Subject: Inspection robot for our substations

We look after electrical substations that have no staff on site. Today a technician drives out to check joints and bushings for overheating. We want a wheeled, driverless robot that does these rounds by day and night, and takes a heat picture and an ordinary picture of the same spot. We need 60 a year.

It runs on gravel and paving at 1 m/s or more, for three hours of driving per charge. Single cable-trough lids stand up to 40 mm proud, so it needs 120 mm of ground clearance. Short paved ramps reach 15 degrees. It must turn round in a yard 6.5 m wide. With its wheels straight it may be 880 mm wide, for our gates, and 1,550 mm long. Under live parts it stays below 1,300 mm wherever it looks, but sees from at least 900 mm. It looks all round and up to 80 degrees above level, and must aim at the same bushing again within 0.2 degrees.

It may weigh 140 kg, and carries 35 kg of our own instruments. The system is 24 V, and draws at most 600 W when driving on the level. It stands outdoors from -20 to 40 °C, to IP65. Our docks raise two 48 V pins, 200 mm apart across the robot, which may park 20 mm off.

People do walk there. It must stop when its front touches someone, and have a stop button within reach from both sides.

The builder is a small maker of special vehicles. Tooling for the whole product may cost 60,000 euros, and there is nobody to laminate by hand. We aim at a factory cost of 15,000 euros each.

# The design

## What the yard asks

I size everything at the brief's limit: 140 kg plus 35 kg, or 1,717 N on four tyres.

- Ramp: 1,717 N × sin 15° × 0.21 m = 93 N m at the wheels, and about 100 with 2% of rolling drag on paving.
- Bump: three times the static load, about 1,300 N at a wheel.
- Level gravel: 5% drag at 1.1 m/s is 94 W at the tyres.

## Layout: one driven axle, one steered

| Question | Options | Choice |
|---|---|---|
| Turning | Skid steering: turning on the spot drags all four tyres sideways, which asks about 100 N m at each side's wheels at a friction of 0.7, and it tears up gravel. Steered front wheels: a wider turn | Steered front wheels |
| Drive | Two wheel motors with two gearboxes and brakes. One motor with a differential | One motor, for cost |
| Rear suspension | Independent: jointed half shafts. Rigid axle on a swing arm: straight shafts, but no roll | Swing arm |
| Looking round | A ring of fixed heat cameras. One heat and one zoom camera on two axes | Two axes, since heat cameras are dear |
| Shells | Hand laminate: no labour for it. Injection moulds for a 1.2 m lid: beyond the tooling budget. Vacuum forming: one-sided tools | Vacuum forming |

Wheelbase is 920 mm and track 650, on 420 × 140 mm tyres. The inner wheel turns 25°. The turning centre lies 920 / tan 25° = 1,973 mm from its kingpin, so the outer tyre runs at a radius of about 2.8 m. The linkage turns the outer wheel by only about 18.5° instead of 20, which can widen that to 3.0 m.

## Getting up the ramp, and down again

A 500 W, 3.2 N m motor drives through 17:102 and 17:80 teeth, 28.2 to 1. At 92% that gives 83 N m continuously and 166 at peak. The 15° ramp is therefore short-time duty; about 12° is continuous.

The motor's brake holds 8 × 28.2 = 226 N m, so grip sets the limit. I estimate the centre of mass at 484 mm behind the front axle and 378 high. Nose up, 15° needs a friction of 0.42 at the rear tyres; nose down it needs 0.64, or 0.67 with the instruments on the deck, which wet paving may not give. So the computer stops the robot nose down at 10°, and it backs down steeper ramps.

## Wheels that follow trough lids

In front, two wishbones a side and a coil-over with 22 mm of stroke give about 50 mm at the wheel. At the rear, 46 mm of stroke gives 49. The rear axle can't roll, so the front suspension takes up all twist of the ground.

The wishbones and the swing arm turn in flanged plastic bushes on 16 mm stainless pins and sleeves. The swing arm's legs are 25 × 2 mm tube. With the full brake torque, each pivot carries 113 N m / 0.279 m = 405 N. Over 249 mm that bends the leg's end with 101 N m, or 77 MPa on 1,308 mm³. A bump under one rear wheel governs: 1,300 N × 0.325 m / 0.37 m = 1,142 N a pivot, 284 N m and 217 MPa. S355 yields at 355; the welds' fatigue has to be worked out.

Steering: if both front tyres slid at their 50 mm offset, they would ask 2 × 0.7 × 430 N × 0.05 m = 30 N m at the kingpins. Through levers of 91 and 106 mm that is 26 N m at the crank with the wheels straight, and about 29 at full lock. The worm gearmotor gives 25 continuously and 45 at peak, and holds without a brake.

## Aiming at the same bushing

Each head axis has a planetary motor, a worm and a 36-tooth wheel: 0.2 N m × 36 × 0.44 = 3.2 N m. The tilting part, about 2.4 kg and perhaps 30 mm out of balance, asks 0.7. A play of 0.03 mm at the wheel's 18 mm radius is 0.1°. A peel shim behind each worm bracket sets it, and a thicker one takes up wear later.

The mast ends at 944 mm, which puts the tilt axis at 1,019. The sunshades swing about 118 mm round it, to 1,137.

## Pieces, materials and processes at 60 a year

| Pieces | Material | Process | What it asks of the shape |
|---|---|---|---|
| Frame | Aluminium 6061-T6 | Sawn and laser-cut, welded, anodised | 8 mm drain holes in the closed rails; pivots drilled after welding |
| Tray, deck, sensor post, bumper plate | Aluminium 5052-H32 | Laser and bend | 3 to 5 mm sheet |
| Lid, tub, nose, flanks, panels, hood | ASA, 3 mm | Vacuum-formed, routed | Draft; flanks apart from the tub, whose tool their shoulders would lock |
| Lamp pod, hatch | PA12 | Powder printing | Lamp tubes and ribs without a mould |
| Wishbones; swing arm's legs | Steel S235; S355 | Welded | Eyes reamed afterwards |
| Axles | Steel C45 | Turned | One hub for all wheels |
| Gear case | Aluminium A356 | Sand-cast, bored | 1.5° draft; bored from the joint face |
| Knuckles, head housing, pods | Aluminium 6061-T6 | Milled | No tooling |
| Bumper pad | EPDM | Moulded | Flat back at the parting line |

Bought: wheels, dampers, differential, motors, brake, bearings, batteries, cameras and the cased electrical units.

## Power, weather and leads

Two 12 V, 110 Ah batteries hold 2.64 kWh, or 4.4 hours at 600 W. They warm themselves in frost. Two 60 × 100 mm plates under the belly meet the dock's pins and reach 30 mm to either side of their middles.

Charging in the sun puts 121 + 90 W into the body. The shell sheds about 6.4 W/K and filtered fan air 15 W/K, so the inside runs 10 K over the outside. The filters also let the body breathe, so its seal bears no pressure.

The head's leads climb inside the mast, pass a slip ring and reach the cameras through the hollow tilt shaft. On the head's board, the plugs of the tilt motor and its encoder have one way more than those of the pan axis, since like plugs could be swapped and the wrong axis would turn. Each axis is still tried before release. The traction motor's leads leave through glands and hang in a loop to the swing arm.

## Stopping for people

A contact mat behind the bumper pad trips at 25 N. It shares a loop with the stop button; opening it cuts the drives and drops the brake. With only the rear wheels braked on wet gravel, I expect 2.1 m/s² once the brake has closed: 0.29 m from 1.1 m/s, but 0.02 m from 0.3. Each tenth of a second until then adds 0.11 or 0.03 m; that delay has to be measured. So the robot slows to 0.3 m/s when its cameras see something within 1.5 m.

## Building and opening it

The frame gets its front arms and steering first, then the finished rear axle. The tub is sealed round the frame's bosses, and held by the battery tray and sensor post. Batteries, deck with mast, lid, sensor face, nose and head follow.

The main and branch fuses are changed through a front hatch, filters from below through the wheel arches, with the front wheels off. Batteries cost more effort: head, mast collar, sensor face and the lid's four screws come off first, and then the lid and the deck.

## Check against the brief

| Target | Verdict |
|---|---|
| 880 wide, 1,550 long | Met: 790 and about 1,370 |
| Under 1,300 high, sight from 900 | Met: 1,137 and 1,019 |
| 140 kg | To be checked: rated 122 kg, to which the weights by group add up, and which leaves 18 for the contact edge, the lock, the lamp and the rack. Weigh the first one with all four |
| 35 kg of instruments | Partly missed: the drive carries them, but the deck is nearly full and has no bay for them. They need a rack that stands on the frame; its place waits for their sizes from the buyer, and the friction on ramps has to be worked out again with it |
| 1 m/s, three hours | Met: 1.1 m/s, 4.4 h |
| 24 V, 600 W on the level | Met: about 130 W for traction, 180 for electronics and 60 for steering. Ramps draw more |
| 15° ramps | Met for short climbs; backed down beyond 10° |
| 40 mm lids, 120 mm clearance | Met: 140 clear, and a lid under one wheel asks 40 of twist, where the front has about 50. Only about 30 of the travel is upward, or 20 laden, so the body rises too when both wheels of an axle climb. One front wheel climbs with 430 N × tan 36° × 0.21 m = 66 N m of 166. Both rear wheels at once need a friction of 0.73 from a standstill, so lids must be crossed at a slant |
| 6.5 m yard | To be checked: the tyres need 6.0 m at most, but the outer corner of a 790 mm contact edge, 2.87 m to the side of the turning centre and 1.16 ahead of the rear axle, sweeps about 2 × √(2.87² + 1.16²) = 6.2 m. Its final shape decides |
| All round, 80° up | Met: a full turn, and 90° |
| Heat and ordinary picture of one spot | To be worked out: the cameras look parallel, 240 mm apart, so their fields must overlap there, or the head must pan between the pictures |
| 0.2° aim | To be tested: 0.1° is gear play alone; encoder error, the mast's bending and the parked robot's heading must be added up first |
| IP65, -20 to 40 °C, light at night | Weather to be tested. Light partly missed: the eight lamps light the way ahead and don't follow the head, so ordinary pictures to the side depend on the yard's own light. A lamp must tilt with the cameras; its reach has to be worked out, and so has its current, both through the slip ring and from the 12 V converter, which has 15 − 14 = 1 A to spare at the head's peak |
| Dock pins | Met for pins up to 20 mm thick: plates 200 apart, 30 mm from middle to edge |
| Stop on touch | Partly missed: the mat is at most 176 wide, and the front tyres are uncovered. A contact edge must span the full 790 and shield both front tyres even at full lock, where the inner one swings out about 70 mm further; how it keeps within the size limits and clears ramps and lids has to be worked out |
| Stop button | Met: on the lid, 30 mm off the middle, so at most 425 in from a side, and about 730 up |
| 15,000 euros, tooling | Not costed, which must be done before release; one traction motor, one heat camera, formed shells and bought wheels serve them |

One more weak spot: the differential is open, so a rear wheel in the air stops the drive, and lets the other one roll against the brake. It must get a lock that a spring closes whenever the brake drops; one half shaft may then carry the whole brake torque, which has to be worked out.

The model that follows still lacks the contact edge, the lock, the lamp and the rack. I won't release it without all four.

design.py (build123d, millimetres) builds the pieces and their assembly, and ends with product, the parts list, where each made piece names the folder of its shop programs. Its other words: bodies: what moves as one, the first standing still; joins: how the copies of a body hold; joints: a tree, each at 0 in the pose drawn; loops: pins that close a linkage; couples: gears, screws, belts and cables; rolls: how it runs on the floor; springs: their two ends; cables: drawn only; order: each copy with the way it comes from, and how far; show: about six seconds of the product at work; along: threaded on before the wire is fixed; yearly: how many are made in a year; spec: the ratings, loads, sizes and flows of such a product; drives: what moves each axis; tools: tool points with their payload; unit: two parts of one bought reducer or screw. Part 1 of 6:

FILE: design.py
"""Wheeled substation inspection robot: rear drive, Ackermann steering, sprung axles and a thermal pan-tilt head.

X is the robot's left, Y runs from the front axle to the rear, Z is up.
"""
import math
from collections import namedtuple
from functools import cache

from build123d import *


# ---- Platform
WHEELBASE, TRACK = 920, 650
TYRE_D, TYRE_W, TREAD_BLOCKS, TREAD_DEPTH = 420, 140, 48, 7  # 145/75 R8
AXLE_Z = TYRE_D / 2
MAST_Y, MAST_D, MAST_WALL, MAST_TOP = 736, 120, 4, 944

SKIN = 3
SEAM_Z, SEAM_RISE = 497, 3  # the lid's rim over the front axle, and its rise to the rear in degrees
LID_TIP, LID_PLAN = -168, [(200, 34), (480, 71), (1100, 100), (480, 140)]  # arcs of the rim: radius, and the heading at which each ends
LID_AXIS = 330  # the dome is swept about a line this far under the seam
LID_CROWN = [(-190, 0), (-134, 32), (-34, 80), (50, 110), (195, 144), (350, 163), (480, 167), (657, 154), (780, 127), (882, 86), (952, 51), (1030, 0)]
APRON_Z, RAMP_FOOT, RAMP_SLOPE, RAMP_END, LID_TOP, LID_EDGE = 531, -33, 24, 245, 686, 9
PLINTH_Z, PLINTH_W, PLINTH_L, PLINTH_R, PLINTH_EDGE, PLINTH_ROOT = 694, 250, 274, 80, 7, 3
LID_SLOT = (220, 52, 21)  # for the sensor post: width, length and middle
LID_POSTS, LID_POST_D, LID_POST_BOND = {"Front": (255, 95), "Rear": (222, 840)}, 25, 0.3  # the lid stands on these and is screwed to the tub from below
TUB_INSET, TUB_FLANGE, TUB_LIP, TUB_EDGE, KEEL_EDGE, KEEL_ROOT = 11, -13, 7, 9, 13, 11  # from the lid's rim
TUB_FLOOR, TUB_FRONT_FLOOR, TUB_TAIL_FLOOR = 256, 440, 428
TUB_FRONT, TUB_BACK, TUB_SIDE, TUB_DRAFT = 244, 674, 214, 2.6
TUB_PLAN = [(100, -84), (TUB_SIDE, 150), (TUB_SIDE, TUB_BACK), (136, TUB_BACK), (126, 912)]
FLANK_X, FLANK_Y, FLANK_R, FLANK_BELT = 372, 450, 1200, -80  # widest point, its radius in plan and section, and its height under the seam
SHOULDER, SILL = -34, -300  # the flanks are bonded on, since their shoulders would lock in the tub's tool
FLANK_OUTLINE = [(112, 20), (318, -232), (316, -350), (664, -350), (672, -216), (790, 20)]
PANEL_OUTLINE = [(168, -40, 4), (326, -212, 70), (490, -224, 900), (650, -202, 50), (742, -40, 4)]
RIB_T, RIB_LOW, RIB_Y = 10, -215, 90  # two ribs a side seat a flank and tie it to the keel and the flange
PANEL_BOND, FLANK_BOND, SEAL_SQUEEZE = 0.1, 0.2, 2.8  # the seal is 10.6 thick when free
HOOD_SIDE, HOOD_TAPER = [(184, 490), (178, 610, 700), (100, 945)], 4  # half width and height, at the very front
HOOD_BACK = [(-160, 919), (42, 903, 60), (182, 686, 60), (188, 400)]
HOOD_FOOT_Y, HOOD_LEAN, HOOD_CROWN, HOOD_EDGE = -27, 17.3, 640, 12
HOOD_MOUTH, MOUTH_TOP, MOUTH_DIP = [(155, 480), (149, 610, 300), (79, 940)], 899, 13
HOOD_SEAT_T, HOOD_SEAT_W, HOOD_SEAT_FRONT, HOOD_SEAT_SCREWS = 10, 26, 50, [(152, 80), (90, 220)]  # measured up the ramp
# the nose is sized from the seam: its profile is swept about an upright line, and its cheeks run back, out and down
NOSE_AXIS, NOSE_R, COLLAR_R, NOSE_EDGE, NOSE_BOTTOM = 32, 262, 190, 20, -288
NOSE_PROFILE = [(COLLAR_R, 20), (COLLAR_R, -50, 5), (NOSE_R, -96, 26), (NOSE_R, -252, 30), (150, -312)]
NOSE_CHEEK, NOSE_CHEEK_Y, NOSE_CHEEK_WAY = [(96, -420), (126, -40, 70), (250, 70)], -150, (0.08, 1, -0.4)
NOSE_ARCH = [(-150, -300), (-112, -266, 30), (-92, -136, 200), (-70, -78, 80), (-22, -20), (-22, 0)]
NOSE_SCREW_Z, NOSE_SCREW_ANGLES, NOSE_SLEEVE_D, NOSE_FLOAT = -117, (-20, -13, 13, 20), 9, 0.2
STRIP_W, STRIP_LOW, STRIP_HIGH, STRIP_TAPE = 208, -46, -1, 3
BUMPER_Y, BUMPER_TOP, BUMPER_KNEE, BUMPER_WIDTHS, BUMPER_BEND, BUMPER_SKID = -235, -150, -256, (138, 176), 62, 84
BUMPER_T, PAD_T, PAD_GROOVES, PAD_PITCH = 5, 6, 5, 25
MAT_T, MAT_LEAD = 3, (0, -195)  # a contact mat behind the pad stops the robot on a touch; where its lead leaves
BUMPER_SCREWS = [(x, z) for x in (-45, 45) for z in (-172, -218)]

# ---- Sensor face
FACE_FRONT, FACE_BACK, FACE_FLOOR, FACE_SLOPE = -28, -4, -8, 30
FACE_OUTLINE = [(128, 535, 3), (124, 628, 200), (86, 856, 6), (0, 862, 600)]
FACE_RECESS = [(106, 636, 16), (103, 714, 200), (80, 850, 16)]
HATCH_W, HATCH_H, HATCH_Z, HATCH_SEAT, HATCH_T, HATCH_SWELL = 210, 86, 586, -22, 6, 8
HATCH_HANDLE = [(50, -13), (36, 14, 4)]
LAMPS, LAMP_D, LAMP_L = [(x, z) for z in (-16.5, 16.5) for x in (-57, -18, 18, 57)], 22, 20
LAMP_Z, LAMP_POD_H, LAMP_POD_FACET = 780, 24, (38, 16)
LAMP_POD_BASE, LAMP_POD_TOP = [(89, -64), (72, 46)], [(78, -34), (70, 33)]
LAMP_WINDOW, LAMP_BOARD, LAMP_SCREW_X = (144, 64), (152, 70), 37.5
STEREO_BASE, STEREO_Z, STEREO_D, ROAD_D, CAMERA_THREAD = 120, 674, 38, 20, 16
STEREO_BAR, STEREO_BAR_DROP = (158, 30, 5), 4
CAMERAS = [(x * STEREO_BASE / 2, STEREO_Z) for x in (-1, 1)]
VISOR_W, VISOR_Y, VISOR_T, VISOR_Z, VISOR_DROP = 176, -79, 3, 709, 13
VISOR_SCREWS, HATCH_SCREWS = [(-26, 694), (26, 694)], [(-97, HATCH_Z), (97, HATCH_Z)]
FACE_TOP_SCREWS, FACE_FOOT_SCREWS, FACE_SLEEVE_D, LINER_FLOAT = [(-52, 832), (52, 832)], [(-96, 564), (96, 564)], 8, 1.5
FACE_GASKET, FACE_GASKET_SET, FACE_GASKET_LOW = 3, 2, 552  # foam, squeezed by a third
FUSE_Z, HATCH_WINDOW, HATCH_CORNER, FUSE_BLOCK, FUSE_EAR = 590, (150, 50), 12, (136, 36, 28), 77  # the main fuse and the branch fuses lie behind the hatch
FUSE_WAYS, FUSE_WELL, FUSE_EAR_T = {"converter": -48, "monitor": -24, "main": 0, "charger": 24, "steering": 48}, 8, 2.6
MAXI_FUSE, MAXI_BLADE, MAXI_PITCH = (8.9, 29.2, 21.6), (0.8, 8, 12.7), 16.5  # ISO 8820-3 type E
HATCH_GASKET, HATCH_GASKET_SET, HATCH_RIB = (5, 4), 2.6, (4, 14)  # foam in a groove: width and thickness; the rib reaches into the window: wall and depth
POST_W, POST_T, POST_TOP, POST_FOOT, POST_SCREWS = 214, 4, 844, 70, [(-45, 48), (45, 48)]

# ---- Frame: welded aluminium
RAIL, RAIL_WALL, PLATE, TOP_PLATE_T = 30, 3, 5, 8
BOSS_D, BOSS_L, GUSSET, RIVET_NUT = 14, 35, (72, 335), (7, 10, 1)  # gusset: foot and top; rivet nut: hole, head and its height
RAIL_Z, RAIL_X, OUTER_RAIL_X = TUB_FLOOR - RAIL / 2, 50, 150
CROSS_Y, CROSS_L, TUB_BOLT_X, DOUBLER_END, DOUBLER_T = (277, 648), 420, 120, 385, 8
DRAIN_D, DRAIN_END = 8, 14  # the anodising baths fill and drain each rail at both ends; all joints are welded all round, and leave no crevice
BULKHEAD_Y, BULKHEAD_HALF, BULKHEAD_LOW = 83.5, 100, 188
NOSE_PLATE_Y, NOSE_BAR_T, BUMPER_POST_D = -180, 15, 12  # from the seam's origin
TRAY_T, TRAY_W, TRAY_FLANGE, TRAY_ENDS, TRAY_TAB = 3, 350, 30, (266, 659), (180, 34)
DECK_Z, DECK_T, DECK_W, DECK_BACK, DECK_LIP = 540, 4, 432, 820, 26
DECK_SCREWS = [(x, y) for x in (-195, 195) for y in (295, 462, 630)]
MAST_BRACKET, MAST_BRACKET_SCREWS = (230, 815, 150), [(x, y) for x in (-97, 97) for y in (690, 798)]  # width, rear end and depth
BATTERY, BATTERY_Y, TERMINAL_X, TERMINAL = (345, 175, 240), (374.5, 550.5), 120, (20, 14)  # 12 V 110 Ah
TERMINAL_COVER, TERMINAL_FUSE = (28, 18), (28, 64, 20)
BUFFERS, BUFFER, BUFFER_SHIM = [(x, y) for x in (-155, 155) for y in (418, 537)], (30, 40), 1  # shimmed to a squeeze of 3
MAST_FOOT, MAST_FOOT_T, MAST_BOLTS, MAST_PORT_Z, MAST_PORT, MAST_SEAT = 160, 8, 136, 40, (20, 15), (114, 22)
COLLAR_D, COLLAR_PCD, COLLAR_T, COLLAR_SLEEVE = 152, 138, 4, (127, 18)
STOP_AT, ANTENNA_AT = (30, 840), (88, 790)
ISOLATOR_X, ISOLATOR_Z, ISOLATOR_L, PANEL_HOLE = 55, -64, 36, 22.3  # in the tub's back wall, from the seam
GLANDS = [*[(x, 170, TUB_FRONT_FLOOR) for x in (-20, 20)], *[(-96 + 27 * k, 865, TUB_TAIL_FLOOR) for k in range(5)], (0, 135, TUB_FRONT_FLOOR)]  # M16, for cables of 4.5 to 10
RANGE_D, RANGE_L = 18, 30  # an ultrasonic sensor looks aft from the middle of the tub's back wall
VENT_AT, VENT_PLATE, VENT_SCREWS, VENT_WALL, VENT_ROOF = (104, 145), (132, 96), (122, 60), 3, 12  # two vents in the tub's front floor, opened from below
FILTER, FILTER_PLAY, GRILLE_T, FAN, FAN_BORE, FAN_PITCH, FAN_GUARD_T = (108, 82, 60), 0.5, 3, (80, 38), 76, 71.5, 5
CHARGE_Y, CHARGE_BLOCK, CHARGE_PLATE, CHARGE_X = 462, (280, 110, 10), (60, 100, 4), 100  # the dock raises its two pins once the robot stands over them

# ---- Wheel ends, all four alike; sizes run outward from the wheel's middle
CARRIER_IN, CARRIER_OUT, CARRIER_W, CARRIER_H, CARRIER_BOLTS = -72, -28, 60, 72, (44, 58)
KINGPIN = -50
WHEEL_BEARING, AXLE_D, AXLE_BAR = (20, 42, 12), 20, 25  # 6004
HUB_BACK, HUB_SEAT, HUB_FACE, HUB_D, HUB_SPIGOT, WHEEL_PCD, WHEEL_SCREWS = 2, 6, 16, 90, 44, 70, 5
AXLE_END, AXLE_THREAD, AXLE_KEY, AXLE_KEY_Z = 32, 16, (6, 25), -11
RIM_D, RIM_SEAT, RIM_HALF, RIM_PAD, RIM_SCREW_SEAT = 226, 203.2, 44, 36, 27  # 8-inch rim
PRESS, SLIP, GRINDING_STOCK = 0.02, 0.03, 0.2  # on the diameter; a bearing's seat is N7

# ---- Front suspension and steering
KINGPIN_X = TRACK / 2 + KINGPIN
BALL_RISE, BALL_STUD, BALL_NECK, BALL_SHANK, LOCK_NUT = 19, 18, 44, 62, 6  # ball joints: centre over the collar, and from it to the seat and the end of the shank
BallJoint = namedtuple("BallJoint", "ball lip shank nut")  # lip: how far the socket is closed past the ball's middle
ROD_JOINT, ARM_JOINT = BallJoint(17, 3.5, 12, LOCK_NUT), BallJoint(20, 5.5, 16, 8)  # a front wheel's 275 N bend the M16 shank with 49 MPa
ARM_L, ARM_SPREAD, LOWER_DROP, UPPER_DROP = 197, 68, 15, 7  # the drops are degrees
ARM_TUBE, ARM_BAR, ARM_NOSE_W, ARM_NOSE_Y, EYE_L = 20, 25, 60, 16, 27
PIVOT_D, PIN_SCREW, PIVOT_PLAY, PIVOT_WASHER = 10, 8, 0.2, 2  # the holes are drilled in line after welding
PIN_D, SLEEVE_FLANGE, EYE_ROOM = 16, (24, 2), 30  # pins and sleeves; flange: diameter and thickness; an eye turns between two flanges
BUSH, BUSH_ROOM = (18, 12, 24), 1.5  # seat, length and flange; room for the flange and 0.5 of end play
SADDLE_X, LUG_H, LUG_GAP = 78, 18, EYE_ROOM + 2 * SLEEVE_FLANGE[1]
DAMPER_TOP, FRONT_STROKE = (85, 416), (14, 8)  # bump and droop
COIL_D, COIL_SEATS, RESERVOIR_D, RESERVOIR_X, RESERVOIR_ENDS = 52, (46, 32), 34, 58, (18, 104)
STEER_ARM, STEER_ARM_T, STEER_ARM_SCREWS = (-38, 112), 6, (12, 20)
CRANK_Y, CRANK_L, CRANK_HALF, CRANK_Z, CRANK_T, CRANK_SQUARE, STEER_LOCK = 46, 90, 18, 272, 8, 12, 25  # the lock turns the inner wheel 25 degrees
SHELF_Z, STEER_MOTOR_SCREWS = 288, (50, 50)

# ---- Rear axle
SWING_Y, SWING_Z, SWING_X, SWING_TUBE, AXLE_TUBE, SWING_CROSS_Y = 641, 206, 185, 25, 40, 755
FLANGE_T, REAR_LUG_H, REAR_DAMPER_L, REAR_DAMPER_LEAN, REAR_STROKE = 8, 42, 240, 37, (28, 18)  # the top screws come out behind the flanks
AXLE_WALL, AXLE_PILOT, CASE_BOLTS, AXLE_CLAMP, AXLE_CLAMP_PITCH = 3, (48, 3), (44, 76), (40, 76, 10), 52  # pilot: diameter and height
GEARBOX_X, CASE_ROOM, CASE_WALL, CASE_PAD, CASE_SEAT, CASE_EAR, CASE_DRAFT = 88, 39, 5, 53, 60, 15, 1.5
CASE_FACE = CASE_SEAT + AXLE_PILOT[1]
FINAL_MODULE, FINAL_TEETH, FINAL_Z = 1.5, (17, 80), (-3, 15)
FIRST_MODULE, FIRST_TEETH, FIRST_Z, FIRST_HUB = 1, (17, 102), (-37, -27), (30, -17)  # hub: diameter and end
LAY_ANGLE, MOTOR_ANGLE, BACKLASH, END_FLOAT = 156, 135, 0.1, 0.2
CASE_RADII = (64, 57, 55)  # the room about the axle, the motor and the layshaft
CASE_SCREWS, CASE_DOWELS = [(0, -130), (0, -50), (0, 40), (1, 70), (1, 188), (2, 233)], [(0, -5), (1, 215)]  # round which of the three, and the angle
DIFF_D, DIFF_PCD, DIFF_FLANGE_T, DIFF_BEARING, LAY_BEARING, LAY_SEAT, LAY_KEY = 72, 88, 6, (30, 55, 13), (15, 32, 9), 17, (5, 18)
DIFF_SOCKET, DIFF_FLATS, SHAFT_SEAL = (12, 32), 15, (20, 35, 7)
MOTOR_D, MOTOR_L, MOTOR_PILOT, MOTOR_PCD, MOTOR_SHAFT, ROTOR_D, MOTOR_GRIP, MOTOR_BOLT_L = 130, 190, 50, 90, 12, 76, 169, 180
BRAKE_D, BRAKE_L, BRAKE_PCD, BRAKE_KEY, ENCODER_L, ENCODER_SCREWS = 87, 42, 72, (4, 16), 16, [(-23, 0), (23, 0)]

# ---- Pan-tilt head; sizes run up from the top of the mast
PAN_POSE, TILT_POSE = -40, 27
BASE_D, BASE_H, BASE_SPIGOT, NECK_D = 126, 14, 18, 100
HEAD_W, HEAD_LOW, HEAD_HIGH, HEAD_FRONT, HEAD_BACK, HEAD_SCREW_X = 108, 26, 131, -88, 44, 35
FRONT_COVER_T, REAR_COVER_T, COVER_RELIEF = 13, 10, 2
COVER_FIELD, COVER_CHANNEL, COVER_BOSS, COVER_RIBS = (50, 90), (10, 84), (38, 20), (3, 10)  # boss: outside and inside; ribs: width and pitch
TILT_Z, TRUNNION_D, TRUNNION_L = 75, 70, 16
POD_X, POD_W, POD_H, POD_FRONT, POD_BACK, POD_FACE_T, POD_BACK_T = 120, 96, 84, -79, 54, 6, 4
WINDOW_D, WINDOW_T, SHADE_D, SHADE_WALL, SHADE_L, SHADE_MITRE = 62, 3, 80, 5, 15, 15
# its mechanism
HEAD_WALL, HEAD_FLOOR, POD_WALL, POD_SCREWS, GASKET, GASKET_SET = 6, 8, 3, (87, 75), 1, 0.8
HEAD_CORNER, HEAD_RELIEF, POD_CORNER = 6.5, 2, 15  # left by the cutter
BASE_FLOOR, BASE_SCREW_Z, BASE_SCREW_ANGLES, NECK_SEAL, NECK_LOW, NECK_PCD = (-BASE_SPIGOT, -12), -13, (90, 200, 340), (40, 62, 7), -2, 84  # the uneven screws let the head go on one way only
PILOT_D, TRUNNION_PCD, SHAFT_D, SHAFT_BORE, SHAFT_COLLAR, SHAFT_FLAT, HEAD_BEARING = 38, 54, 20, 13, 23.5, 9, (20, 32, 7)
SPINDLE_PCD, SPINDLE_FLANGE, SPINDLE_TURN, POD_HUB_PCD, POD_HUB_L = 31, (39, 9), -45, 36, 12  # the flange passes through the neck's seal
WORM_MODULE, WORM_D, WORM_TEETH, WORM_HEIGHT, WORM_FACE, WORM_LENGTH = 1, 14, 36, 14.5, 8, 16
WORM_MOTOR_Y, WORM_BEARING_Y, WORM_BEARING, WORM_SCREWS, WHEEL_HUB, WHEEL_SCREW_Z = -23, 16, (8, 16, 5), [(41, -10), (41, 10)], 29, 7
WORM_FLANGE, WORM_CAP, BASE_O_RING, POD_O_RING = (18, 1.1), (28, 3), (109, 3), (19.5, 2)
# Each worm is set to this play, 0.1 degrees, with its wheel running in its bearings. The shim behind its bracket is WORM_SLIDE thicker than the gap as bought,
# and is peeled to fit, so that the worm moves that far either way on its screws; a thicker shim takes up wear
WORM_BACKLASH, WORM_SHIM, WORM_SLIDE = 0.03, (20, 36, 3), 0.5
GEARMOTOR, GEARMOTOR_PCD, READER_SCREWS = (28, 27, 27.7, 38), 22, [(-24, -6), (-24, 6)]  # gearbox and motor: diameter and length
LEAD_D, LEAD_X, LEAD_HOLE_X, LEAD_LOOP, CLIP, CLIP_Y = 3, 5, 7, 66, (19, 6), 8  # the cameras' leads: each hangs in a loop that reaches so far forward from a clip under the roof
THERMAL_BODY, ZOOM_BODY = (46, 46, 45), (48, 58, 42)
HEAD_BOARD, HEAD_BOARD_SCREWS, POD_CAMERA_SCREWS = (84, 70), (74, 60), [(-16, 0), (16, 0)]

# ---- Electrics on the deck: place, and length, width and height
MODULES = {"Navigation computer": ((-105, 345), (140, 110, 48)), "Router": ((-140, 470), (66, 66, 25)), "Ethernet switch": ((-45, 470), (66, 66, 25)),
           "Converter": ((50, 470), (60, 66, 30)), "Steering driver": ((142, 470), (56, 60, 22)), "Charger": ((-140, 604), (70, 66, 36)),
           "Safety relay": ((-145, 725), (44, 66, 30)), "Contactor": ((32, 604), (46, 56, 58)), "Traction driver": ((130, 604), (84, 70, 36)),
           "Battery monitor": ((145, 725), (44, 66, 24))}
CONTROLLER_AT, CONTROLLER, CONTROLLER_SCREWS, STANDOFF, BOARD_T = (100, 345), (146, 90), (136, 80), 8, 1.6
# where the boards' sockets lie; those of the controller stand in a row along its rear edge
CONTROLLER_ROW, LAMP_PLUG = 37, (20, -26)
CONTROLLER_PLUGS = {"range": -60, "head": -53, "supply": -45, "computer": -32, "lamps": -24, "contactor": -16, "stop": -8, "guard": 0, "traction": 8, "steering": 16, "monitor": 24, "brake": 32,
                    "motor encoder": 40, "steering encoder": 48, "tape": 56}
HEAD_PLUGS = {"supply": (15.5, -18), "slip ring": (-6, -20), "pan motor": (-25, 22), "tilt motor": (22, 29), "pan encoder": (18, -28), "tilt encoder": (29, -19), "thermal": (-10, 14), "zoom": (10, 14)}
GROMMET_AT, GROMMET, GROMMET_WALL = (-50, 534), (58, 32), 3  # the batteries' plug comes up through this slot
PLUG, PLUG_GRIP, PLUG_POLES, PLUG_Y, PLUG_FOOT = (46, 60, 21), 22, 20, 553, 3  # one half: width, length and height; how far the halves overlap; the free half's back

# ---- Standard parts: ISO 4762, 7380 and 10642 screws, ISO 10511 nuts
PITCH = {3: 0.5, 4: 0.7, 5: 0.8, 6: 1, 8: 1.25, 10: 1.5, 12: 1.75, 16: 2}
CLEARANCE = {3: 3.4, 4: 4.5, 5: 5.5, 6: 6.6, 8: 9, 10: 10.5}
CAP_HEAD = {3: (5.5, 2.5), 4: (7, 3), 5: (8.5, 4), 6: (10, 5), 8: (13, 6), 10: (16, 8)}  # diameter and key
BUTTON_HEAD = {3: (5.7, 2), 4: (7.6, 2.5), 5: (9.5, 3), 6: (10.5, 4), 8: (14, 5)}
NUTS = {4: (7, 3.2, 5), 6: (10, 5.2, 7), 8: (13, 6.8, 9.2), 10: (16, 8.4, 11.4), 16: (24, 14.8, 19.6)}  # across flats, height, and with its insert


# ================================================================ Helpers
def sin(degrees):
    return math.sin(math.radians(degrees))


def cos(degrees):
    return math.cos(math.radians(degrees))


def tan(degrees):
    return math.tan(math.radians(degrees))


SEAM = Pos(0, 0, SEAM_Z) * Rot(SEAM_RISE, 0, 0)  # lid, tub and flanks have their origin on the seam
LEVEL = SEAM.inverse()
SIDES = (-1, 1)
UP = (Align.CENTER, Align.CENTER, Align.MIN)
DOWN = (Align.CENTER, Align.CENTER, Align.MAX)
X, Y, Z = Vector(1, 0, 0), Vector(0, 1, 0), Vector(0, 0, 1)


def outline(corners, inset=0.0):
    """A face through corners (u, v) or (u, v, radius), with every side moved in by inset."""
    pts = [Vector(*c[:2]) for c in corners]
    turn = math.copysign(1, sum(a.cross(b).Z for a, b in zip(pts, pts[1:] + pts[:1])))
    ends = []
    for before, here, after, corner in zip(pts[-1:] + pts, pts, pts[1:] + pts[:1], corners):
        a, b = (here - before).normalized(), (after - here).normalized()
        here += Vector(-a.Y - b.Y, a.X + b.X) * (turn * inset / (1 + a.dot(b)))
        radius = corner[2] - inset * turn * math.copysign(1, a.cross(b).Z) if len(corner) > 2 else 0
        half = math.radians(a.get_angle(b)) / 2
        reach = radius * math.tan(half)
        ends.append((here - a * reach, here + (b - a).normalized() * radius * (1 / math.cos(half) - 1), here + b * reach) if radius > 0 else (here,))
    arcs = [Edge.make_three_point_arc(*e) for e in ends if len(e) > 1]
    face = Face(Wire(arcs + [Edge.make_line(p[-1], q[0]) for p, q in zip(ends, ends[1:] + ends[:1]) if (p[-1] - q[0]).length > 1e-6]))
    return face if face.normal_at().Z > 0 else -face


def both_sides(half):
    """The corners of a symmetric outline from those of its half."""
    return [*half, *[(-c[0], *c[1:]) for c in half[::-1] if c[0]]]


def beside(curve, distance, count=24):
    """Points along a flat curve, so far to its left."""
    return [curve @ (k / count) + Vector(0, 0, 1).cross(curve % (k / count)) * distance for k in range(count + 1)]


def slab(face, plane, low, high):
    """A prism of that face, between two heights over the plane."""
    return Solid.extrude(plane.offset(low) * face, plane.z_dir * (high - low))


def tapered(face, plane, height, draft):
    """A prism of a face of lines and arcs that stands on the plane and narrows by the draft; a negative height hangs under it."""
    prism = Solid.extrude_taper(face if face.normal_at().Z > 0 else -face, (0, 0, abs(height)), draft)
    return plane * (prism if prism.center().Z * height > 0 else prism.mirror(Plane.XY))


def half_section(profile, chamfer=0.0):
    """Half the section of a round piece through corners (diameter, z), with its square outside corners chamfered."""
    pts, corners = [Vector(c[0] / 2, c[1]) for c in profile], []
    turn = math.copysign(1, sum(a.cross(b).Z for a, b in zip(pts, pts[1:] + pts[:1])))
    for before, here, after, corner in zip(pts[-1:] + pts, pts, pts[1:] + pts[:1], profile):
        a, b = (before - here).normalized(), (after - here).normalized()
        room = min((before - here).length, (after - here).length) > 2 * chamfer + 0.1
        square = chamfer and room and here.X and len(corner) < 3 and b.cross(a).Z * turn > 0.999
        corners += [tuple(here + way * chamfer)[:2] for way in (a, b)] if square else [(here.X, *corner[1:])]
    return outline(corners)


def turned(profile, chamfer=0.0):
    """A solid of revolution about Z through corners (diameter, z)."""
    return Solid.revolve(Plane.XZ * half_section(profile, chamfer), 360, Axis.Z)


def stepped(start, *steps):
    """Corners (diameter, z) of a shaft or bore from its steps (diameter, end)."""
    return [c for (d, end), begin in zip(steps, [start, *[s[1] for s in steps]]) for c in ((d, begin), (d, end))]


LEAD_IN = 0.5


def bore(start, *steps, lead_ins=1):
    """What a stepped bore along Z takes away, with a lead-in at its start, or at both ends."""
    corners = stepped(start, *steps)
    (first, _), (last, end) = corners[0], corners[-1]
    head = [(first + 2 * LEAD_IN, start), (first, start + LEAD_IN)] if lead_ins else corners[:1]
    tail = [(last, end - LEAD_IN), (last + 2 * LEAD_IN, end)] if lead_ins > 1 else corners[-1:]
    return turned([(0, start), *head, *corners[1:-1], *tail, (0, end)])


def rectangle(width, height, radius=0.0, at=(0, 0)):
    return outline([(at[0] + x * width / 2, at[1] + y * height / 2, radius) for x, y in ((-1, -1), (1, -1), (1, 1), (-1, 1))])


def circle(d, at=(0, 0)):
    return Face(Wire.make_circle(d / 2, Plane((*at, 0))))


def hexagon(flats):
    return outline(bolt_circle(flats / cos(30), 6))


def pierced(face, *openings):
    return Face(face.outer_wire(), [o.outer_wire() for o in openings])


def wrapped(circles):
    """A face stretched round circles (x, y, radius), given counter-clockwise."""
    pairs = list(zip(circles, circles[1:] + circles[:1]))
    ways = [math.degrees(math.atan2(b[1] - a[1], b[0] - a[0]) - math.acos((a[2] - b[2]) / math.dist(a[:2], b[:2]))) for a, b in pairs]
    on = lambda c, angle: Vector(*c[:2]) + Vector(*polar(c[2], angle))
    arcs = [Edge.make_three_point_arc(on(c, a), on(c, a + (b - a) % 360 / 2), on(c, b)) for c, a, b in zip(circles, ways[-1:] + ways, ways)]
    face = Face(Wire(arcs + [Edge.make_line(on(a, way), on(b, way)) for (a, b), way in zip(pairs, ways)]))
    return face if face.normal_at().Z > 0 else -face


def rod(d, start, way, length):
    return Solid.make_cylinder(d / 2, length, Plane(start, z_dir=way))


def frame(origin, z, x=None):
    return Location(Plane(origin, x_dir=x, z_dir=z))


def polar(radius, angle):
    return radius * cos(angle), radius * sin(angle)


def spots(points, z):
    return [(x, y, z) for x, y in points]


def bolt_circle(diameter, count, start=0):
    return [polar(diameter / 2, start + k * 360 / count) for k in range(count)]


def corners_of(width, height):
    return [(a * width / 2, b * height / 2) for a in SIDES for b in SIDES]


def bent(path, thickness, radius):
    """The section of a bent sheet: path runs along its middle, and radius is inside the bends."""
    pts = [Vector(*p) for p in path]
    ways = [(b - a).normalized() for a, b in zip(pts, pts[1:])]
    sides = []
    for side in SIDES:
        corners = []
        for p, a, b in zip(pts, ways[:1] + ways, ways + ways[-1:]):
            q = p + Vector(-a.Y - b.Y, a.X + b.X) * (side * thickness / 2 / (1 + a.dot(b)))
            corners.append((q.X, q.Y, radius + thickness * (a.cross(b).Z * side < 0)) if a != b else (q.X, q.Y))
        sides.append(corners)
    return outline(sides[0] + sides[1][::-1])


# A hole: its mouth, its way in, diameter and depth; thread is the tapped length, sink the countersink's diameter
Drilling = namedtuple("Drilling", "at way d depth thread sink reamed")


def drilled(d, at, way, depth, sink=0, reamed=False):
    return Drilling(Vector(at), Vector(way).normalized(), d, depth, 0, sink, reamed)


def clear(size, at, way, depth, sunk=False):
    return drilled(CLEARANCE[size], at, way, depth, round(2.24 * size + 0.1, 1) * sunk)


def tapped(size, at, way, length, blind=False):
    return Drilling(Vector(at), Vector(way).normalized(), size, length + blind * 3 * PITCH[size], length, 0, False)


def holes(drillings):
    """What these holes take away; a blind one ends in the drill's point."""
    cuts = []
    for h in drillings:
        core = h.d - PITCH[h.d] if h.thread else h.d
        mouth = [(0, -1), (h.sink, -1), (h.sink, 0), (h.d, (h.sink - h.d) / 2)] if h.sink else [(0, -1), (h.d, -1)]
        end = [(h.d, h.thread), (core, h.thread), (core, h.depth), (0, h.depth + 0.3 * core)] if 0 < h.thread < h.depth else [(h.d, h.depth), (0, h.depth)]
        cuts.append(frame(h.at, h.way) * turned(mouth + end))
    return cuts


def involute_gear(module, teeth, backlash=BACKLASH):
    """The outline of a 20 degree spur gear with a tooth on +X."""
    pitch, tip, root = module * teeth / 2, module * (teeth / 2 + 1), module * (teeth / 2 - 1.25)
    base = pitch * cos(20)
    roll = lambda r: math.sqrt(max((r / base) ** 2 - 1, 0)) - math.acos(min(base / r, 1))
    half = lambda r: math.degrees((math.pi * module / 2 - backlash) / (2 * pitch) + roll(pitch) - roll(r))
    foot, edges = max(base, root), []
    for k in range(teeth):
        at = lambda r, side, step=0: polar(r, (k + step) * 360 / teeth + side * half(r))
        edges += [Edge.make_three_point_arc(at(foot, side), at((foot + tip) / 2, side), at(tip, side)) for side in SIDES]
        edges += [Edge.make_line(at(root, side), at(foot, side)) for side in SIDES if foot > root]
        edges += [Edge.make_line(at(tip, -1), at(tip, 1)), Edge.make_line(at(root, 1), at(root, -1, 1))]
    face = Face(Wire(edges))
    return face if face.normal_at().Z > 0 else -face


def plate(face, thickness, drillings=()):
    """A flat piece that lies on z = 0."""
    with BuildPart() as piece:
        with BuildSketch():
            add(face)
        extrude(amount=thickness)
        if drillings:
            add(holes(drillings), mode=Mode.SUBTRACT)
    return piece.part


def round_piece(profile, chamfer=0.0, drillings=(), cuts=()):
    """A piece about Z, less its holes, flats and keyways."""
    with BuildPart() as piece:
        with BuildSketch(Plane.XZ):
            add(half_section(profile, chamfer))
        revolve(axis=Axis.Z)
        if drillings or cuts:
            add([*holes(drillings), *cuts], mode=Mode.SUBTRACT)
    return piece.part


def ring(bore, outside, height, chamfer=0.0):
    return round_piece([(bore, 0), (outside, 0), (outside, height), (bore, height)], chamfer)


# A sawn square tube along X from 0, with its ends mitred about Z
SawnTube = namedtuple("SawnTube", "size wall length start end holes")


def sawn(size, wall, length, start=0, end=0, drillings=(), vent=False):
    """vent adds the small hole that a tube needs when both its ends are welded shut."""
    return SawnTube(size, wall, length, start, end, [*drillings, *[drilled(3, (length / 3, -size / 2, 0), (0, 1, 0), wall)] * vent])


def box_tube(tube):
    with BuildPart() as piece:
        with BuildSketch(Plane.YZ.offset(-tube.size)):
            RectangleRounded(tube.size, tube.size, tube.wall)
            Rectangle(tube.size - 2 * tube.wall, tube.size - 2 * tube.wall, mode=Mode.SUBTRACT)
        extrude(amount=tube.length + 2 * tube.size)
        split(bisect_by=Plane((0, 0, 0), z_dir=(cos(tube.start), -sin(tube.start), 0)))
        split(bisect_by=Plane((tube.length, 0, 0), z_dir=(-cos(tube.end), sin(tube.end), 0)))
        if tube.holes:
            add(holes(tube.holes), mode=Mode.SUBTRACT)
    return piece.part


# ================================================================ Body
def edges_between(body, first, second):
    """The edges of body in which the skins of the two solids that made it meet."""
    skins = [Compound(s.faces()) for s in (first, second)]
    return [e for e in body.edges() if all(skin.distance_to(e @ 0.4) < 1e-3 for skin in skins)]


def lid_plan(inset):
    """The egg-shaped plan of the lid, so far inside its rim."""
    here, heading, arcs = Vector(0, LID_TIP + inset), 0, []
    for radius, end in [*LID_PLAN, (None, 180)]:
        r = radius - inset if radius else here.X / sin(heading)
        arcs.append([here + Vector(sin(a) - sin(heading), cos(heading) - cos(a)) * r for a in (heading, (heading + end) / 2, end)])
        here, heading = arcs[-1][-1], end
    flip = lambda p: Vector(-p.X, p.Y)
    tips = [[flip(arcs[0][2]), arcs[0][0], arcs[0][2]], [arcs[-1][0], arcs[-1][2], flip(arcs[-1][0])]]
    return Face(Wire([Edge.make_three_point_arc(*a) for a in tips + arcs[1:-1] + [map(flip, a[::-1]) for a in arcs[1:-1]]]))


def plan_band(inset, draft, low, high):
    """A prism of the lid's plan: so far inside the rim at the seam, and narrowing upward by the draft."""
    start, end = (low, high) if draft > 0 else (high, low)
    return tapered(lid_plan(inset + start * tan(draft)), Plane.XY.offset(start), end - start, abs(draft))


RAMP = Plane((0, RAMP_FOOT, APRON_Z), x_dir=(1, 0, 0), z_dir=(0, -sin(RAMP_SLOPE), cos(RAMP_SLOPE)))
MOUTH = Plane((0, HOOD_FOOT_Y, APRON_Z), x_dir=(-1, 0, 0), z_dir=(0, cos(HOOD_LEAN), sin(HOOD_LEAN)))  # the hood's open front
LID_HOLES = [drilled(d, (*at, PLINTH_Z), (0, 0, -1), SKIN + 1) for d, at in [(PANEL_HOLE, STOP_AT), (12.5, ANTENNA_AT), *[(CLEARANCE[4], (x, MAST_Y + y)) for x, y in bolt_circle(COLLAR_PCD, 4, 45)]]]
HOOD_SEAT_SPOTS = both_sides(HOOD_SEAT_SCREWS)
RAMP_HOLES = [clear(3, RAMP.from_local_coords(at), -RAMP.z_dir, SKIN) for at in spots(HOOD_SEAT_SPOTS, 0)]


def lid_crown(wall):
    return Edge.make_spline(beside(Edge.make_spline(LID_CROWN), -wall))


@cache
def lid_body(wall, below=0.0):
    """The lid as a solid, less a wall; below carries its skirt on downward."""
    crown = lid_crown(wall)
    ends = [crown @ 1, ((crown @ 1).X, -100), ((crown @ 0).X, -100), crown @ 0]
    sweep = Axis((0, 0, -LID_AXIS), (0, 1, 0))
    dome = Solid.revolve((Plane.YZ * Face(Wire([crown, *Wire.make_polygon(ends, close=False).edges()]))).rotate(sweep, -65), 130, sweep)
    side = [(-300, 400), (1100, 400), (1100, LID_TOP), (430, LID_TOP, 300), (RAMP_END, APRON_Z + (RAMP_END - RAMP_FOOT) * tan(RAMP_SLOPE), 400), (RAMP_FOOT, APRON_Z, 12), (-300, APRON_Z)]
    top = both_sides([(PLINTH_W / 2, MAST_Y + way * PLINTH_L / 2, PLINTH_R) for way in SIDES])
    plinth = tapered(outline(top, wall / cos(12) - 120 * tan(12)), Plane.XY.offset(PLINTH_Z - 120), 120 - wall, 12)
    plinth = plinth.fillet(PLINTH_EDGE - wall, plinth.faces().sort_by(Axis.Z)[-1].edges())
    skirt = plan_band(wall, 3, -below, 200)
    body = dome & skirt
    body = body.fillet(LID_EDGE - wall, edges_between(body, dome, skirt)) & (LEVEL * slab(outline(side, wall), Plane.YZ, -400, 400))
    whole = body + LEVEL * plinth
    return whole.fillet(PLINTH_ROOT + wall, edges_between(whole, body, LEVEL * plinth))


def lid_openings():
    """The mast's hole and the post's slot in the lid's plan, each with its height."""
    mast, slot = (LEVEL * Pos(0, y, z) for y, z in ((MAST_Y, PLINTH_Z), (LID_SLOT[2], APRON_Z + (LID_SLOT[2] - RAMP_FOOT) * tan(RAMP_SLOPE))))
    return [(circle(MAST_D + 2, (0, mast.position.Y)), mast.position.Z), (rectangle(*LID_SLOT[:2], 8, (0, slot.position.Y)), slot.position.Z)]


def make_lid():
    with BuildPart() as lid:
        add(lid_body(0))
        add(lid_body(SKIN, 5), mode=Mode.SUBTRACT)
        with BuildSketch():
            add([face for face, _ in lid_openings()])
        extrude(amount=200, mode=Mode.SUBTRACT)
        add([LEVEL * h for h in holes(LID_HOLES + RAMP_HOLES)], mode=Mode.SUBTRACT)
    return lid.part


FLANGE_TOP = TUB_FLANGE + SKIN
LID_POST_HOLES = [tapped(6, (0, 0, 0), Z, 14, blind=True)]


def lid_post_top(end):
    """The length of a lid post, the slope of the dome over it, and the heading in which that rises on the left."""
    x, y = LID_POSTS[end]
    crown = lid_crown(SKIN)
    here = crown.find_intersection_points(Axis((y, 0, 0), Y))[0]
    along, radius = crown.tangent_at(here), here.Y + LID_AXIS
    height = math.sqrt(radius**2 - x**2)
    rise = Vector(-x, radius * along.Y / along.X) / height
    return round(height - LID_AXIS - FLANGE_TOP - LID_POST_BOND, 1), round(math.degrees(math.atan(rise.length)), 1), math.degrees(math.atan2(rise.Y, rise.X))


def lid_post(end):
    """Its slanted top is bonded to the dome, and its foot sets the lid's height on the seal."""
    length, slope, _ = lid_post_top(end)
    with BuildPart() as post:
        Cylinder(LID_POST_D / 2, length + LID_POST_D, align=UP)
        split(bisect_by=Plane((0, 0, length), z_dir=(sin(slope), 0, -cos(slope))))
        add(holes(LID_POST_HOLES), mode=Mode.SUBTRACT)
    return post.part


def make_front_lid_post():
    return lid_post("Front")


def make_rear_lid_post():
    return lid_post("Rear")


TUB_BOLTS = [(x * TUB_BOLT_X, y) for x in SIDES for y in CROSS_Y]
BOSSES = [*spots(TUB_BOLTS, TUB_FLOOR), *spots(POST_SCREWS, TUB_FRONT_FLOOR)]  # the frame's bosses come up through the floors here
VENT_PLACES, VENT_SPOTS = [Pos(side * VENT_AT[0], VENT_AT[1], TUB_FRONT_FLOOR) for side in SIDES], corners_of(*VENT_SCREWS)
TUB_HOLES = [*[drilled(BOSS_D + 1, at, (0, 0, 1), SKIN + 1) for at in BOSSES], *[drilled(16.5, at, (0, 0, 1), SKIN + 1) for at in GLANDS],
             *[clear(4, vent.position + Vector(at), Z, SKIN + 1) for vent in VENT_PLACES for at in VENT_SPOTS]]
ISOLATOR_HOLE, RANGE_HOLE = [drilled(d, (x, TUB_PLAN[-1][1] + (ISOLATOR_Z - TUB_FLANGE) * tan(TUB_DRAFT), ISOLATOR_Z), (0, -cos(TUB_DRAFT), sin(TUB_DRAFT)), SKIN + 1) for d, x in ((PANEL_HOLE, ISOLATOR_X), (RANGE_D + 0.5, 0))]
LID_SCREW_HOLES = [drilled(9, (side * x, y, TUB_FLANGE), Z, SKIN) for x, y in LID_POSTS.values() for side in SIDES]  # wide, so that the lid finds its own place
TUB_SEAM_HOLES = [ISOLATOR_HOLE, RANGE_HOLE, *LID_SCREW_HOLES]


def filter_outline(play=0.0):
    return rectangle(FILTER[0] + 2 * play, FILTER[1] + 2 * play, 5 + play)


def vent_openings():
    """The filter cartridges go up through these; each lies in the seam's plan, and comes with its height."""
    return [(Pos(x, y) * filter_outline(2 * FILTER_PLAY), z) for x, y, z in [tuple((LEVEL * at).position) for at in VENT_PLACES]]


@cache
def tub_body(wall, above=0.0):
    """The tub as a solid, less a wall: a shallow tray under the lid, and the keel that holds the batteries."""
    level = TUB_FLANGE + wall
    tray = plan_band(TUB_INSET + wall, -2, level, TUB_LIP + above)
    tray = tray.fillet(TUB_EDGE - wall, tray.faces().sort_by(Axis.Z)[0].edges())
    plan = tapered(outline(both_sides([(*c, 32) for c in TUB_PLAN]), wall), Plane.XY.offset(level), -300, TUB_DRAFT)
    side = [(-200, 700), (-200, TUB_FRONT_FLOOR), (TUB_FRONT - 22, TUB_FRONT_FLOOR, 30), (TUB_FRONT, TUB_FLOOR, 16), (TUB_BACK + 30, TUB_FLOOR, 16), (TUB_BACK + 40, 340, 60), (815, TUB_TAIL_FLOOR, 60), (1100, TUB_TAIL_FLOOR), (1100, 700)]
    floors = LEVEL * slab(outline(side, wall), Plane.YZ, -450, 450)
    keel = plan & floors
    body = tray + keel.fillet(KEEL_EDGE - wall, edges_between(keel, plan, floors))
    root = body.faces().filter_by_position(Axis.Z, level - 0.1, level + 0.1)[0].inner_wires()[0]
    return body.fillet(KEEL_ROOT + wall, root.edges())


def make_tub():
    with BuildPart() as tub:
        add(tub_body(0))
        add(tub_body(SKIN, 5), mode=Mode.SUBTRACT)
        add([slab(face, Plane.XY, z - 10, z + 10) for face, z in vent_openings()], mode=Mode.SUBTRACT)
        add([*[LEVEL * h for h in holes(TUB_HOLES)], *holes(TUB_SEAM_HOLES)], mode=Mode.SUBTRACT)
    return tub.part


def make_lid_seal():
    with BuildPart() as seal:
        add(plan_band(SKIN - SEAL_SQUEEZE, 3, TUB_FLANGE + 1, TUB_LIP - 2))
        add(plan_band(TUB_INSET, -2, TUB_FLANGE, TUB_LIP), mode=Mode.SUBTRACT)
        with Locations((0, -100, 0)):  # its skirt is cut away behind the light strip
            Box(STRIP_W + 8, 100, 30, align=(Align.CENTER, Align.MAX, Align.MAX), mode=Mode.SUBTRACT)
    return seal.part


def flank_bulge(wall, plain=False):
    """The swell of the left flank, swept about an upright line; plain leaves off the shoulder and the sill."""
    radius = FLANK_R - wall
    at = lambda z: (math.sqrt(radius**2 - (z - FLANK_BELT) ** 2), z)
    belly = Face(Wire([Edge.make_three_point_arc(at(-400), at(FLANK_BELT), at(60)), *Wire.make_polygon([at(60), (900, 60), (900, -400), at(-400)], close=False).edges()]))
    if not plain:
        steps = [(800, SILL - 24), (FLANK_R - 42, SILL, 12), (FLANK_R - 32, SILL + 44, 30), (FLANK_R + 25, SILL + 84), (FLANK_R + 25, SHOULDER - 22), (FLANK_R - 70, SHOULDER + 62), (800, SHOULDER + 62)]
        belly = (belly & outline(steps, wall)).faces()[0]
        belly = belly.fillet_2d(7 - wall, [v for v in belly.vertices() if abs(math.hypot(v.X, v.Y - FLANK_BELT) - radius) < 0.01])
    return Pos(FLANK_X - FLANK_R, FLANK_Y, 0) * Solid.revolve((Plane.XZ * belly).rotate(Axis.Z, -25), 50, Axis.Z)


@cache
def flank_body(wall):
    corners = [(*c, 50) if c[1] < 0 else c for c in FLANK_OUTLINE]
    return flank_bulge(wall) & tapered(outline(corners, wall - 160 * tan(5)), Plane.YZ.offset(180), 220, 5)


@cache
def make_left_flank():
    with BuildPart() as flank:
        add(flank_body(0))
        add(flank_body(SKIN), mode=Mode.SUBTRACT)
        split(bisect_by=Plane.XY.offset(TUB_FLANGE - FLANK_BOND), keep=Keep.BOTTOM)
        split(bisect_by=Plane.YZ.offset(TUB_SIDE + KEEL_ROOT))
    return flank.part


def make_right_flank():
    return mirror(make_left_flank(), Plane.YZ)

def make_flank_rib():
    """Its edges are bonded to the keel's side, under the tub's flange, and to the inside of the flank and its shoulder."""
    keel = lambda z: (TUB_SIDE + (z - TUB_FLANGE) * tan(TUB_DRAFT), z)
    station = Plane.XZ.offset(-FLANK_Y - RIB_Y - RIB_T / 2)
    swell = (station.to_local_coords(flank_bulge(SKIN + PANEL_BOND)) & rectangle(1000, 1000)).face()
    blank = outline([keel(RIB_LOW), (FLANK_X, RIB_LOW), (FLANK_X, TUB_FLANGE), (TUB_SIDE + KEEL_ROOT, TUB_FLANGE), keel(TUB_FLANGE - KEEL_ROOT)])
    return plate(pierced((blank & swell).face(), rectangle(96, 140, 40, ((TUB_SIDE + FLANK_X) / 2 - 8, (RIB_LOW + TUB_FLANGE) / 2))), RIB_T)


@cache
def make_left_panel():
    with BuildPart() as panel:
        add(flank_bulge(-PANEL_BOND - SKIN, plain=True))
        add(flank_bulge(-PANEL_BOND, plain=True), mode=Mode.SUBTRACT)
        add(slab(outline(PANEL_OUTLINE), Plane.YZ, 250, 400), mode=Mode.INTERSECT)
    return panel.part


def make_right_panel():
    return mirror(make_left_panel(), Plane.YZ)


@cache
def hood_body(wall):
    """The hood as a solid that runs on past its rim, less a wall: back and roof are swept about a low line, which crowns them."""
    sweep = Axis((0, 0, HOOD_BACK[0][1] - HOOD_CROWN), (0, 1, 0))
    back = Solid.revolve((Plane.YZ * outline([*HOOD_BACK, (-260, 400), (-260, HOOD_BACK[0][1] + 8)][1:], wall)).rotate(sweep, -65), 130, sweep)
    sides = tapered(outline(both_sides(HOOD_SIDE), wall - 80 * tan(HOOD_TAPER)), Plane.XZ.offset(230), -450, HOOD_TAPER)
    body = back & sides
    return body.fillet(HOOD_EDGE - wall, [e for e in edges_between(body, back, sides) if e.center().Z > 500 and e.center().Y > -170])


def make_hood():
    with BuildPart() as hood:
        add(hood_body(0))
        add(hood_body(SKIN), mode=Mode.SUBTRACT)
        split(bisect_by=MOUTH.offset(SKIN))
        split(bisect_by=RAMP)
    return hood.part


HOOD_SEAT_HOLES = [drilled(2.3, at, Z, HOOD_SEAT_T) for at in spots(HOOD_SEAT_SPOTS, 0)]


def make_hood_seat():
    """A horseshoe that is screwed and bonded to the lid's ramp: the hood drops over it, and is bonded to its edge."""
    low, high = [(RAMP.offset(z).to_local_coords(hood_body(SKIN + PANEL_BOND)) & rectangle(500, 400, at=(0, HOOD_SEAT_FRONT + 200))).face() for z in (0, HOOD_SEAT_T)]
    inside = (low & high).face()
    size = inside.bounding_box()
    half, back = round(size.max.X) - HOOD_SEAT_W, round(size.max.Y) - HOOD_SEAT_W
    opening = outline(both_sides([(half, HOOD_SEAT_FRONT - 5), (half - (back - HOOD_SEAT_FRONT) * tan(HOOD_TAPER + 1), back, 20)]))
    return plate((inside - opening).face(), HOOD_SEAT_T, HOOD_SEAT_HOLES)


@cache
def liner_form(wall):
    """The funnel from the hood's rim back to the sensor face, on a base plate, plus a wall."""
    sides = slab(outline(both_sides(HOOD_MOUTH), -wall), Plane.XZ, -FACE_BACK - wall, 220)
    way = Vector(0, cos(MOUTH_DIP), -sin(MOUTH_DIP))
    roof = rod(2 * (HOOD_CROWN + wall), Vector(0, -141, MOUTH_TOP) - Vector(0, sin(MOUTH_DIP), cos(MOUTH_DIP)) * HOOD_CROWN - way * 300, way, 800)
    funnel = (sides & roof).solid()
    funnel = funnel.fillet(4 + wall, [e for e in funnel.edges() if e.center().Z > 500 and e.center().Y > -200 and (e.center().Y > FACE_BACK + wall - 0.1 or e.center().Z > 860)])
    return funnel + slab(outline(both_sides([(260, -120), (260, 500)])), MOUTH, -140, wall)


def liner_rim():
    """The outline of the liner's flange, which is that of the hood's rim."""
    return MOUTH.to_local_coords((hood_body(0) & slab(outline(both_sides([(260, -20), (260, 500)])), MOUTH, -5, SKIN)).faces().sort_by(Axis(MOUTH.origin, MOUTH.z_dir))[-1]).moved(Pos(0, 0, -SKIN))


CAMERA_ROOM = 31  # for the cameras' nuts
FACE_SCREWS = VISOR_SCREWS + FACE_TOP_SCREWS + FACE_FOOT_SCREWS  # each clamps the face to the post through a sleeve, round which the liner floats
LINER_HOLES = [drilled(FACE_SLEEVE_D + 2 * LINER_FLOAT, (x, FACE_BACK, z), Y, SKIN) for x, z in FACE_SCREWS]
LINER_FOOT = 6


def lamp_opening():
    return rectangle(LAMP_BOARD[0] + 6, LAMP_BOARD[1] + 6, 6, (0, LAMP_Z))


def hatch_opening():
    return rectangle(*HATCH_WINDOW, HATCH_CORNER, (0, FUSE_Z))


def liner_openings():
    return {"lamp board": lamp_opening(), "hatch": hatch_opening(), "right camera": circle(CAMERA_ROOM, CAMERAS[0]), "left camera": circle(CAMERA_ROOM, CAMERAS[1])}


def make_foot_seal():
    """A bead that closes the gap between the liner's foot and the lid, and the front of the lid's slot."""
    slot = SEAM * slab(lid_openings()[1][0], Plane.XY, 0, 100)
    with BuildPart() as bead:
        add(liner_form(SKIN))
        add(liner_form(0), mode=Mode.SUBTRACT)
        add(slab(liner_rim(), MOUTH, -1, 200), mode=Mode.INTERSECT)
        split(bisect_by=RAMP)
        add(slot & slab(rectangle(2 * LID_SLOT[0], 100), RAMP, -SKIN, 0) & slab(rectangle(2 * LID_SLOT[0], 2000), Plane.XZ, -FACE_BACK - SKIN, 20))
        split(bisect_by=Plane(MOUTH.origin + MOUTH.y_dir * LINER_FOOT, z_dir=-MOUTH.y_dir))
    return bead.part


def make_liner():
    with BuildPart() as liner:
        add(liner_form(SKIN))
        add(liner_form(0), mode=Mode.SUBTRACT)
        add(slab(liner_rim(), MOUTH, -1, 200), mode=Mode.INTERSECT)
        split(bisect_by=Plane(MOUTH.origin + MOUTH.y_dir * LINER_FOOT, z_dir=MOUTH.y_dir))
        with BuildSketch(Plane.XZ.offset(-FACE_BACK + 1)):
            add(list(liner_openings().values()))
        extrude(amount=-SKIN - 2, mode=Mode.SUBTRACT)
        add(holes(LINER_HOLES), mode=Mode.SUBTRACT)
    return liner.part


@cache
def nose_body(wall):
    """The nose as a solid that runs on past its edges, less a wall."""
    front = Pos(0, NOSE_AXIS, 0) * Solid.revolve((Plane.XZ * outline([*NOSE_PROFILE, (20, -312), (20, 20)], wall)).rotate(Axis.Z, -178), 176, Axis.Z)
    way = Vector(NOSE_CHEEK_WAY).normalized()
    across = Plane((0, NOSE_CHEEK_Y, 0), x_dir=Vector(way.Y, -way.X, 0), z_dir=-way)
    seen = [(*tuple(across.to_local_coords(Vector(c[0], NOSE_CHEEK_Y, c[1])))[:2], *c[2:]) for c in [*NOSE_CHEEK, (400, 70), (400, -420)]]
    cheek = slab(outline(seen, -wall), across, -400, 300)
    body = (front - cheek - cheek.mirror(Plane.YZ)).solid()
    edges = [e for side in (cheek, cheek.mirror(Plane.YZ)) for e in edges_between(body, front, side)]
    return body.fillet(NOSE_EDGE - wall, [e for e in edges if -311 + wall < e.center().Z < 19 - wall and e.center().Y < 0])


def radial(angle, radius):
    """A place on the nose at the height of its screws, and the way in."""
    return (radius * sin(angle), NOSE_AXIS - radius * cos(angle), NOSE_SCREW_Z), (-sin(angle), cos(angle), 0)


NOSE_HOLES = [*[drilled(NOSE_SLEEVE_D + 0.2, *radial(a, NOSE_R), SKIN + 1) for a in NOSE_SCREW_ANGLES], *[drilled(14, (x, NOSE_AXIS - NOSE_R + 2, z), (0, 1, 0), 10) for x, z in BUMPER_SCREWS], drilled(6, (0, NOSE_AXIS - COLLAR_R, -30), (0, 1, 0), SKIN + 1),
              drilled(8, (MAT_LEAD[0], NOSE_AXIS - NOSE_R, MAT_LEAD[1]), Y, SKIN + 1)]


def nose_side():
    return outline([*NOSE_ARCH, (-300, 0), (-300, -300)])


def make_nose():
    with BuildPart() as nose:
        add(nose_body(0))
        add(nose_body(SKIN), mode=Mode.SUBTRACT)
        add(slab(nose_side(), Plane.YZ, -250, 250), mode=Mode.INTERSECT)
        split(bisect_by=Plane.XY.offset(TUB_FLANGE - 1), keep=Keep.BOTTOM)
        split(bisect_by=Plane.XY.offset(NOSE_BOTTOM))
        add(holes(NOSE_HOLES), mode=Mode.SUBTRACT)
    return nose.part


STRIP_R = COLLAR_R + STRIP_TAPE
STRIP_ANGLE = round(math.degrees(math.asin(STRIP_W / 2 / (STRIP_R + SKIN))))


def collar_band(radius, thickness, low, high, angle):
    """A band round the nose's collar, about the nose's own axis."""
    section = Plane.XZ * outline([(radius, low), (radius + thickness, low), (radius + thickness, high), (radius, high)])
    return Solid.revolve(section.rotate(Axis.Z, -90 - angle), 2 * angle, Axis.Z)


def make_light_strip():
    with BuildPart() as strip:
        add(collar_band(STRIP_R, SKIN, STRIP_LOW, STRIP_HIGH, STRIP_ANGLE))
    return strip.part


def make_light_tape():
    with BuildPart() as tape:
        add(collar_band(COLLAR_R, STRIP_TAPE, STRIP_LOW + 2, TUB_FLANGE - 3, STRIP_ANGLE - 2))
    return tape.part


BUMPER_HOLES = [clear(5, (x, BUMPER_Y - BUMPER_T, z), (0, 1, 0), BUMPER_T, sunk=True) for x, z in BUMPER_SCREWS]
MAT_HOLE = drilled(8, (MAT_LEAD[0], BUMPER_Y - BUMPER_T, MAT_LEAD[1]), Y, BUMPER_T)


def bumper_outline(inset=0.0, low=BUMPER_KNEE - 60):
    return outline(both_sides([(BUMPER_WIDTHS[0] / 2, BUMPER_TOP, 8), (BUMPER_WIDTHS[1] / 2, BUMPER_KNEE + 8), *[(BUMPER_WIDTHS[1] / 2, low)] * (low < BUMPER_KNEE)]), inset)
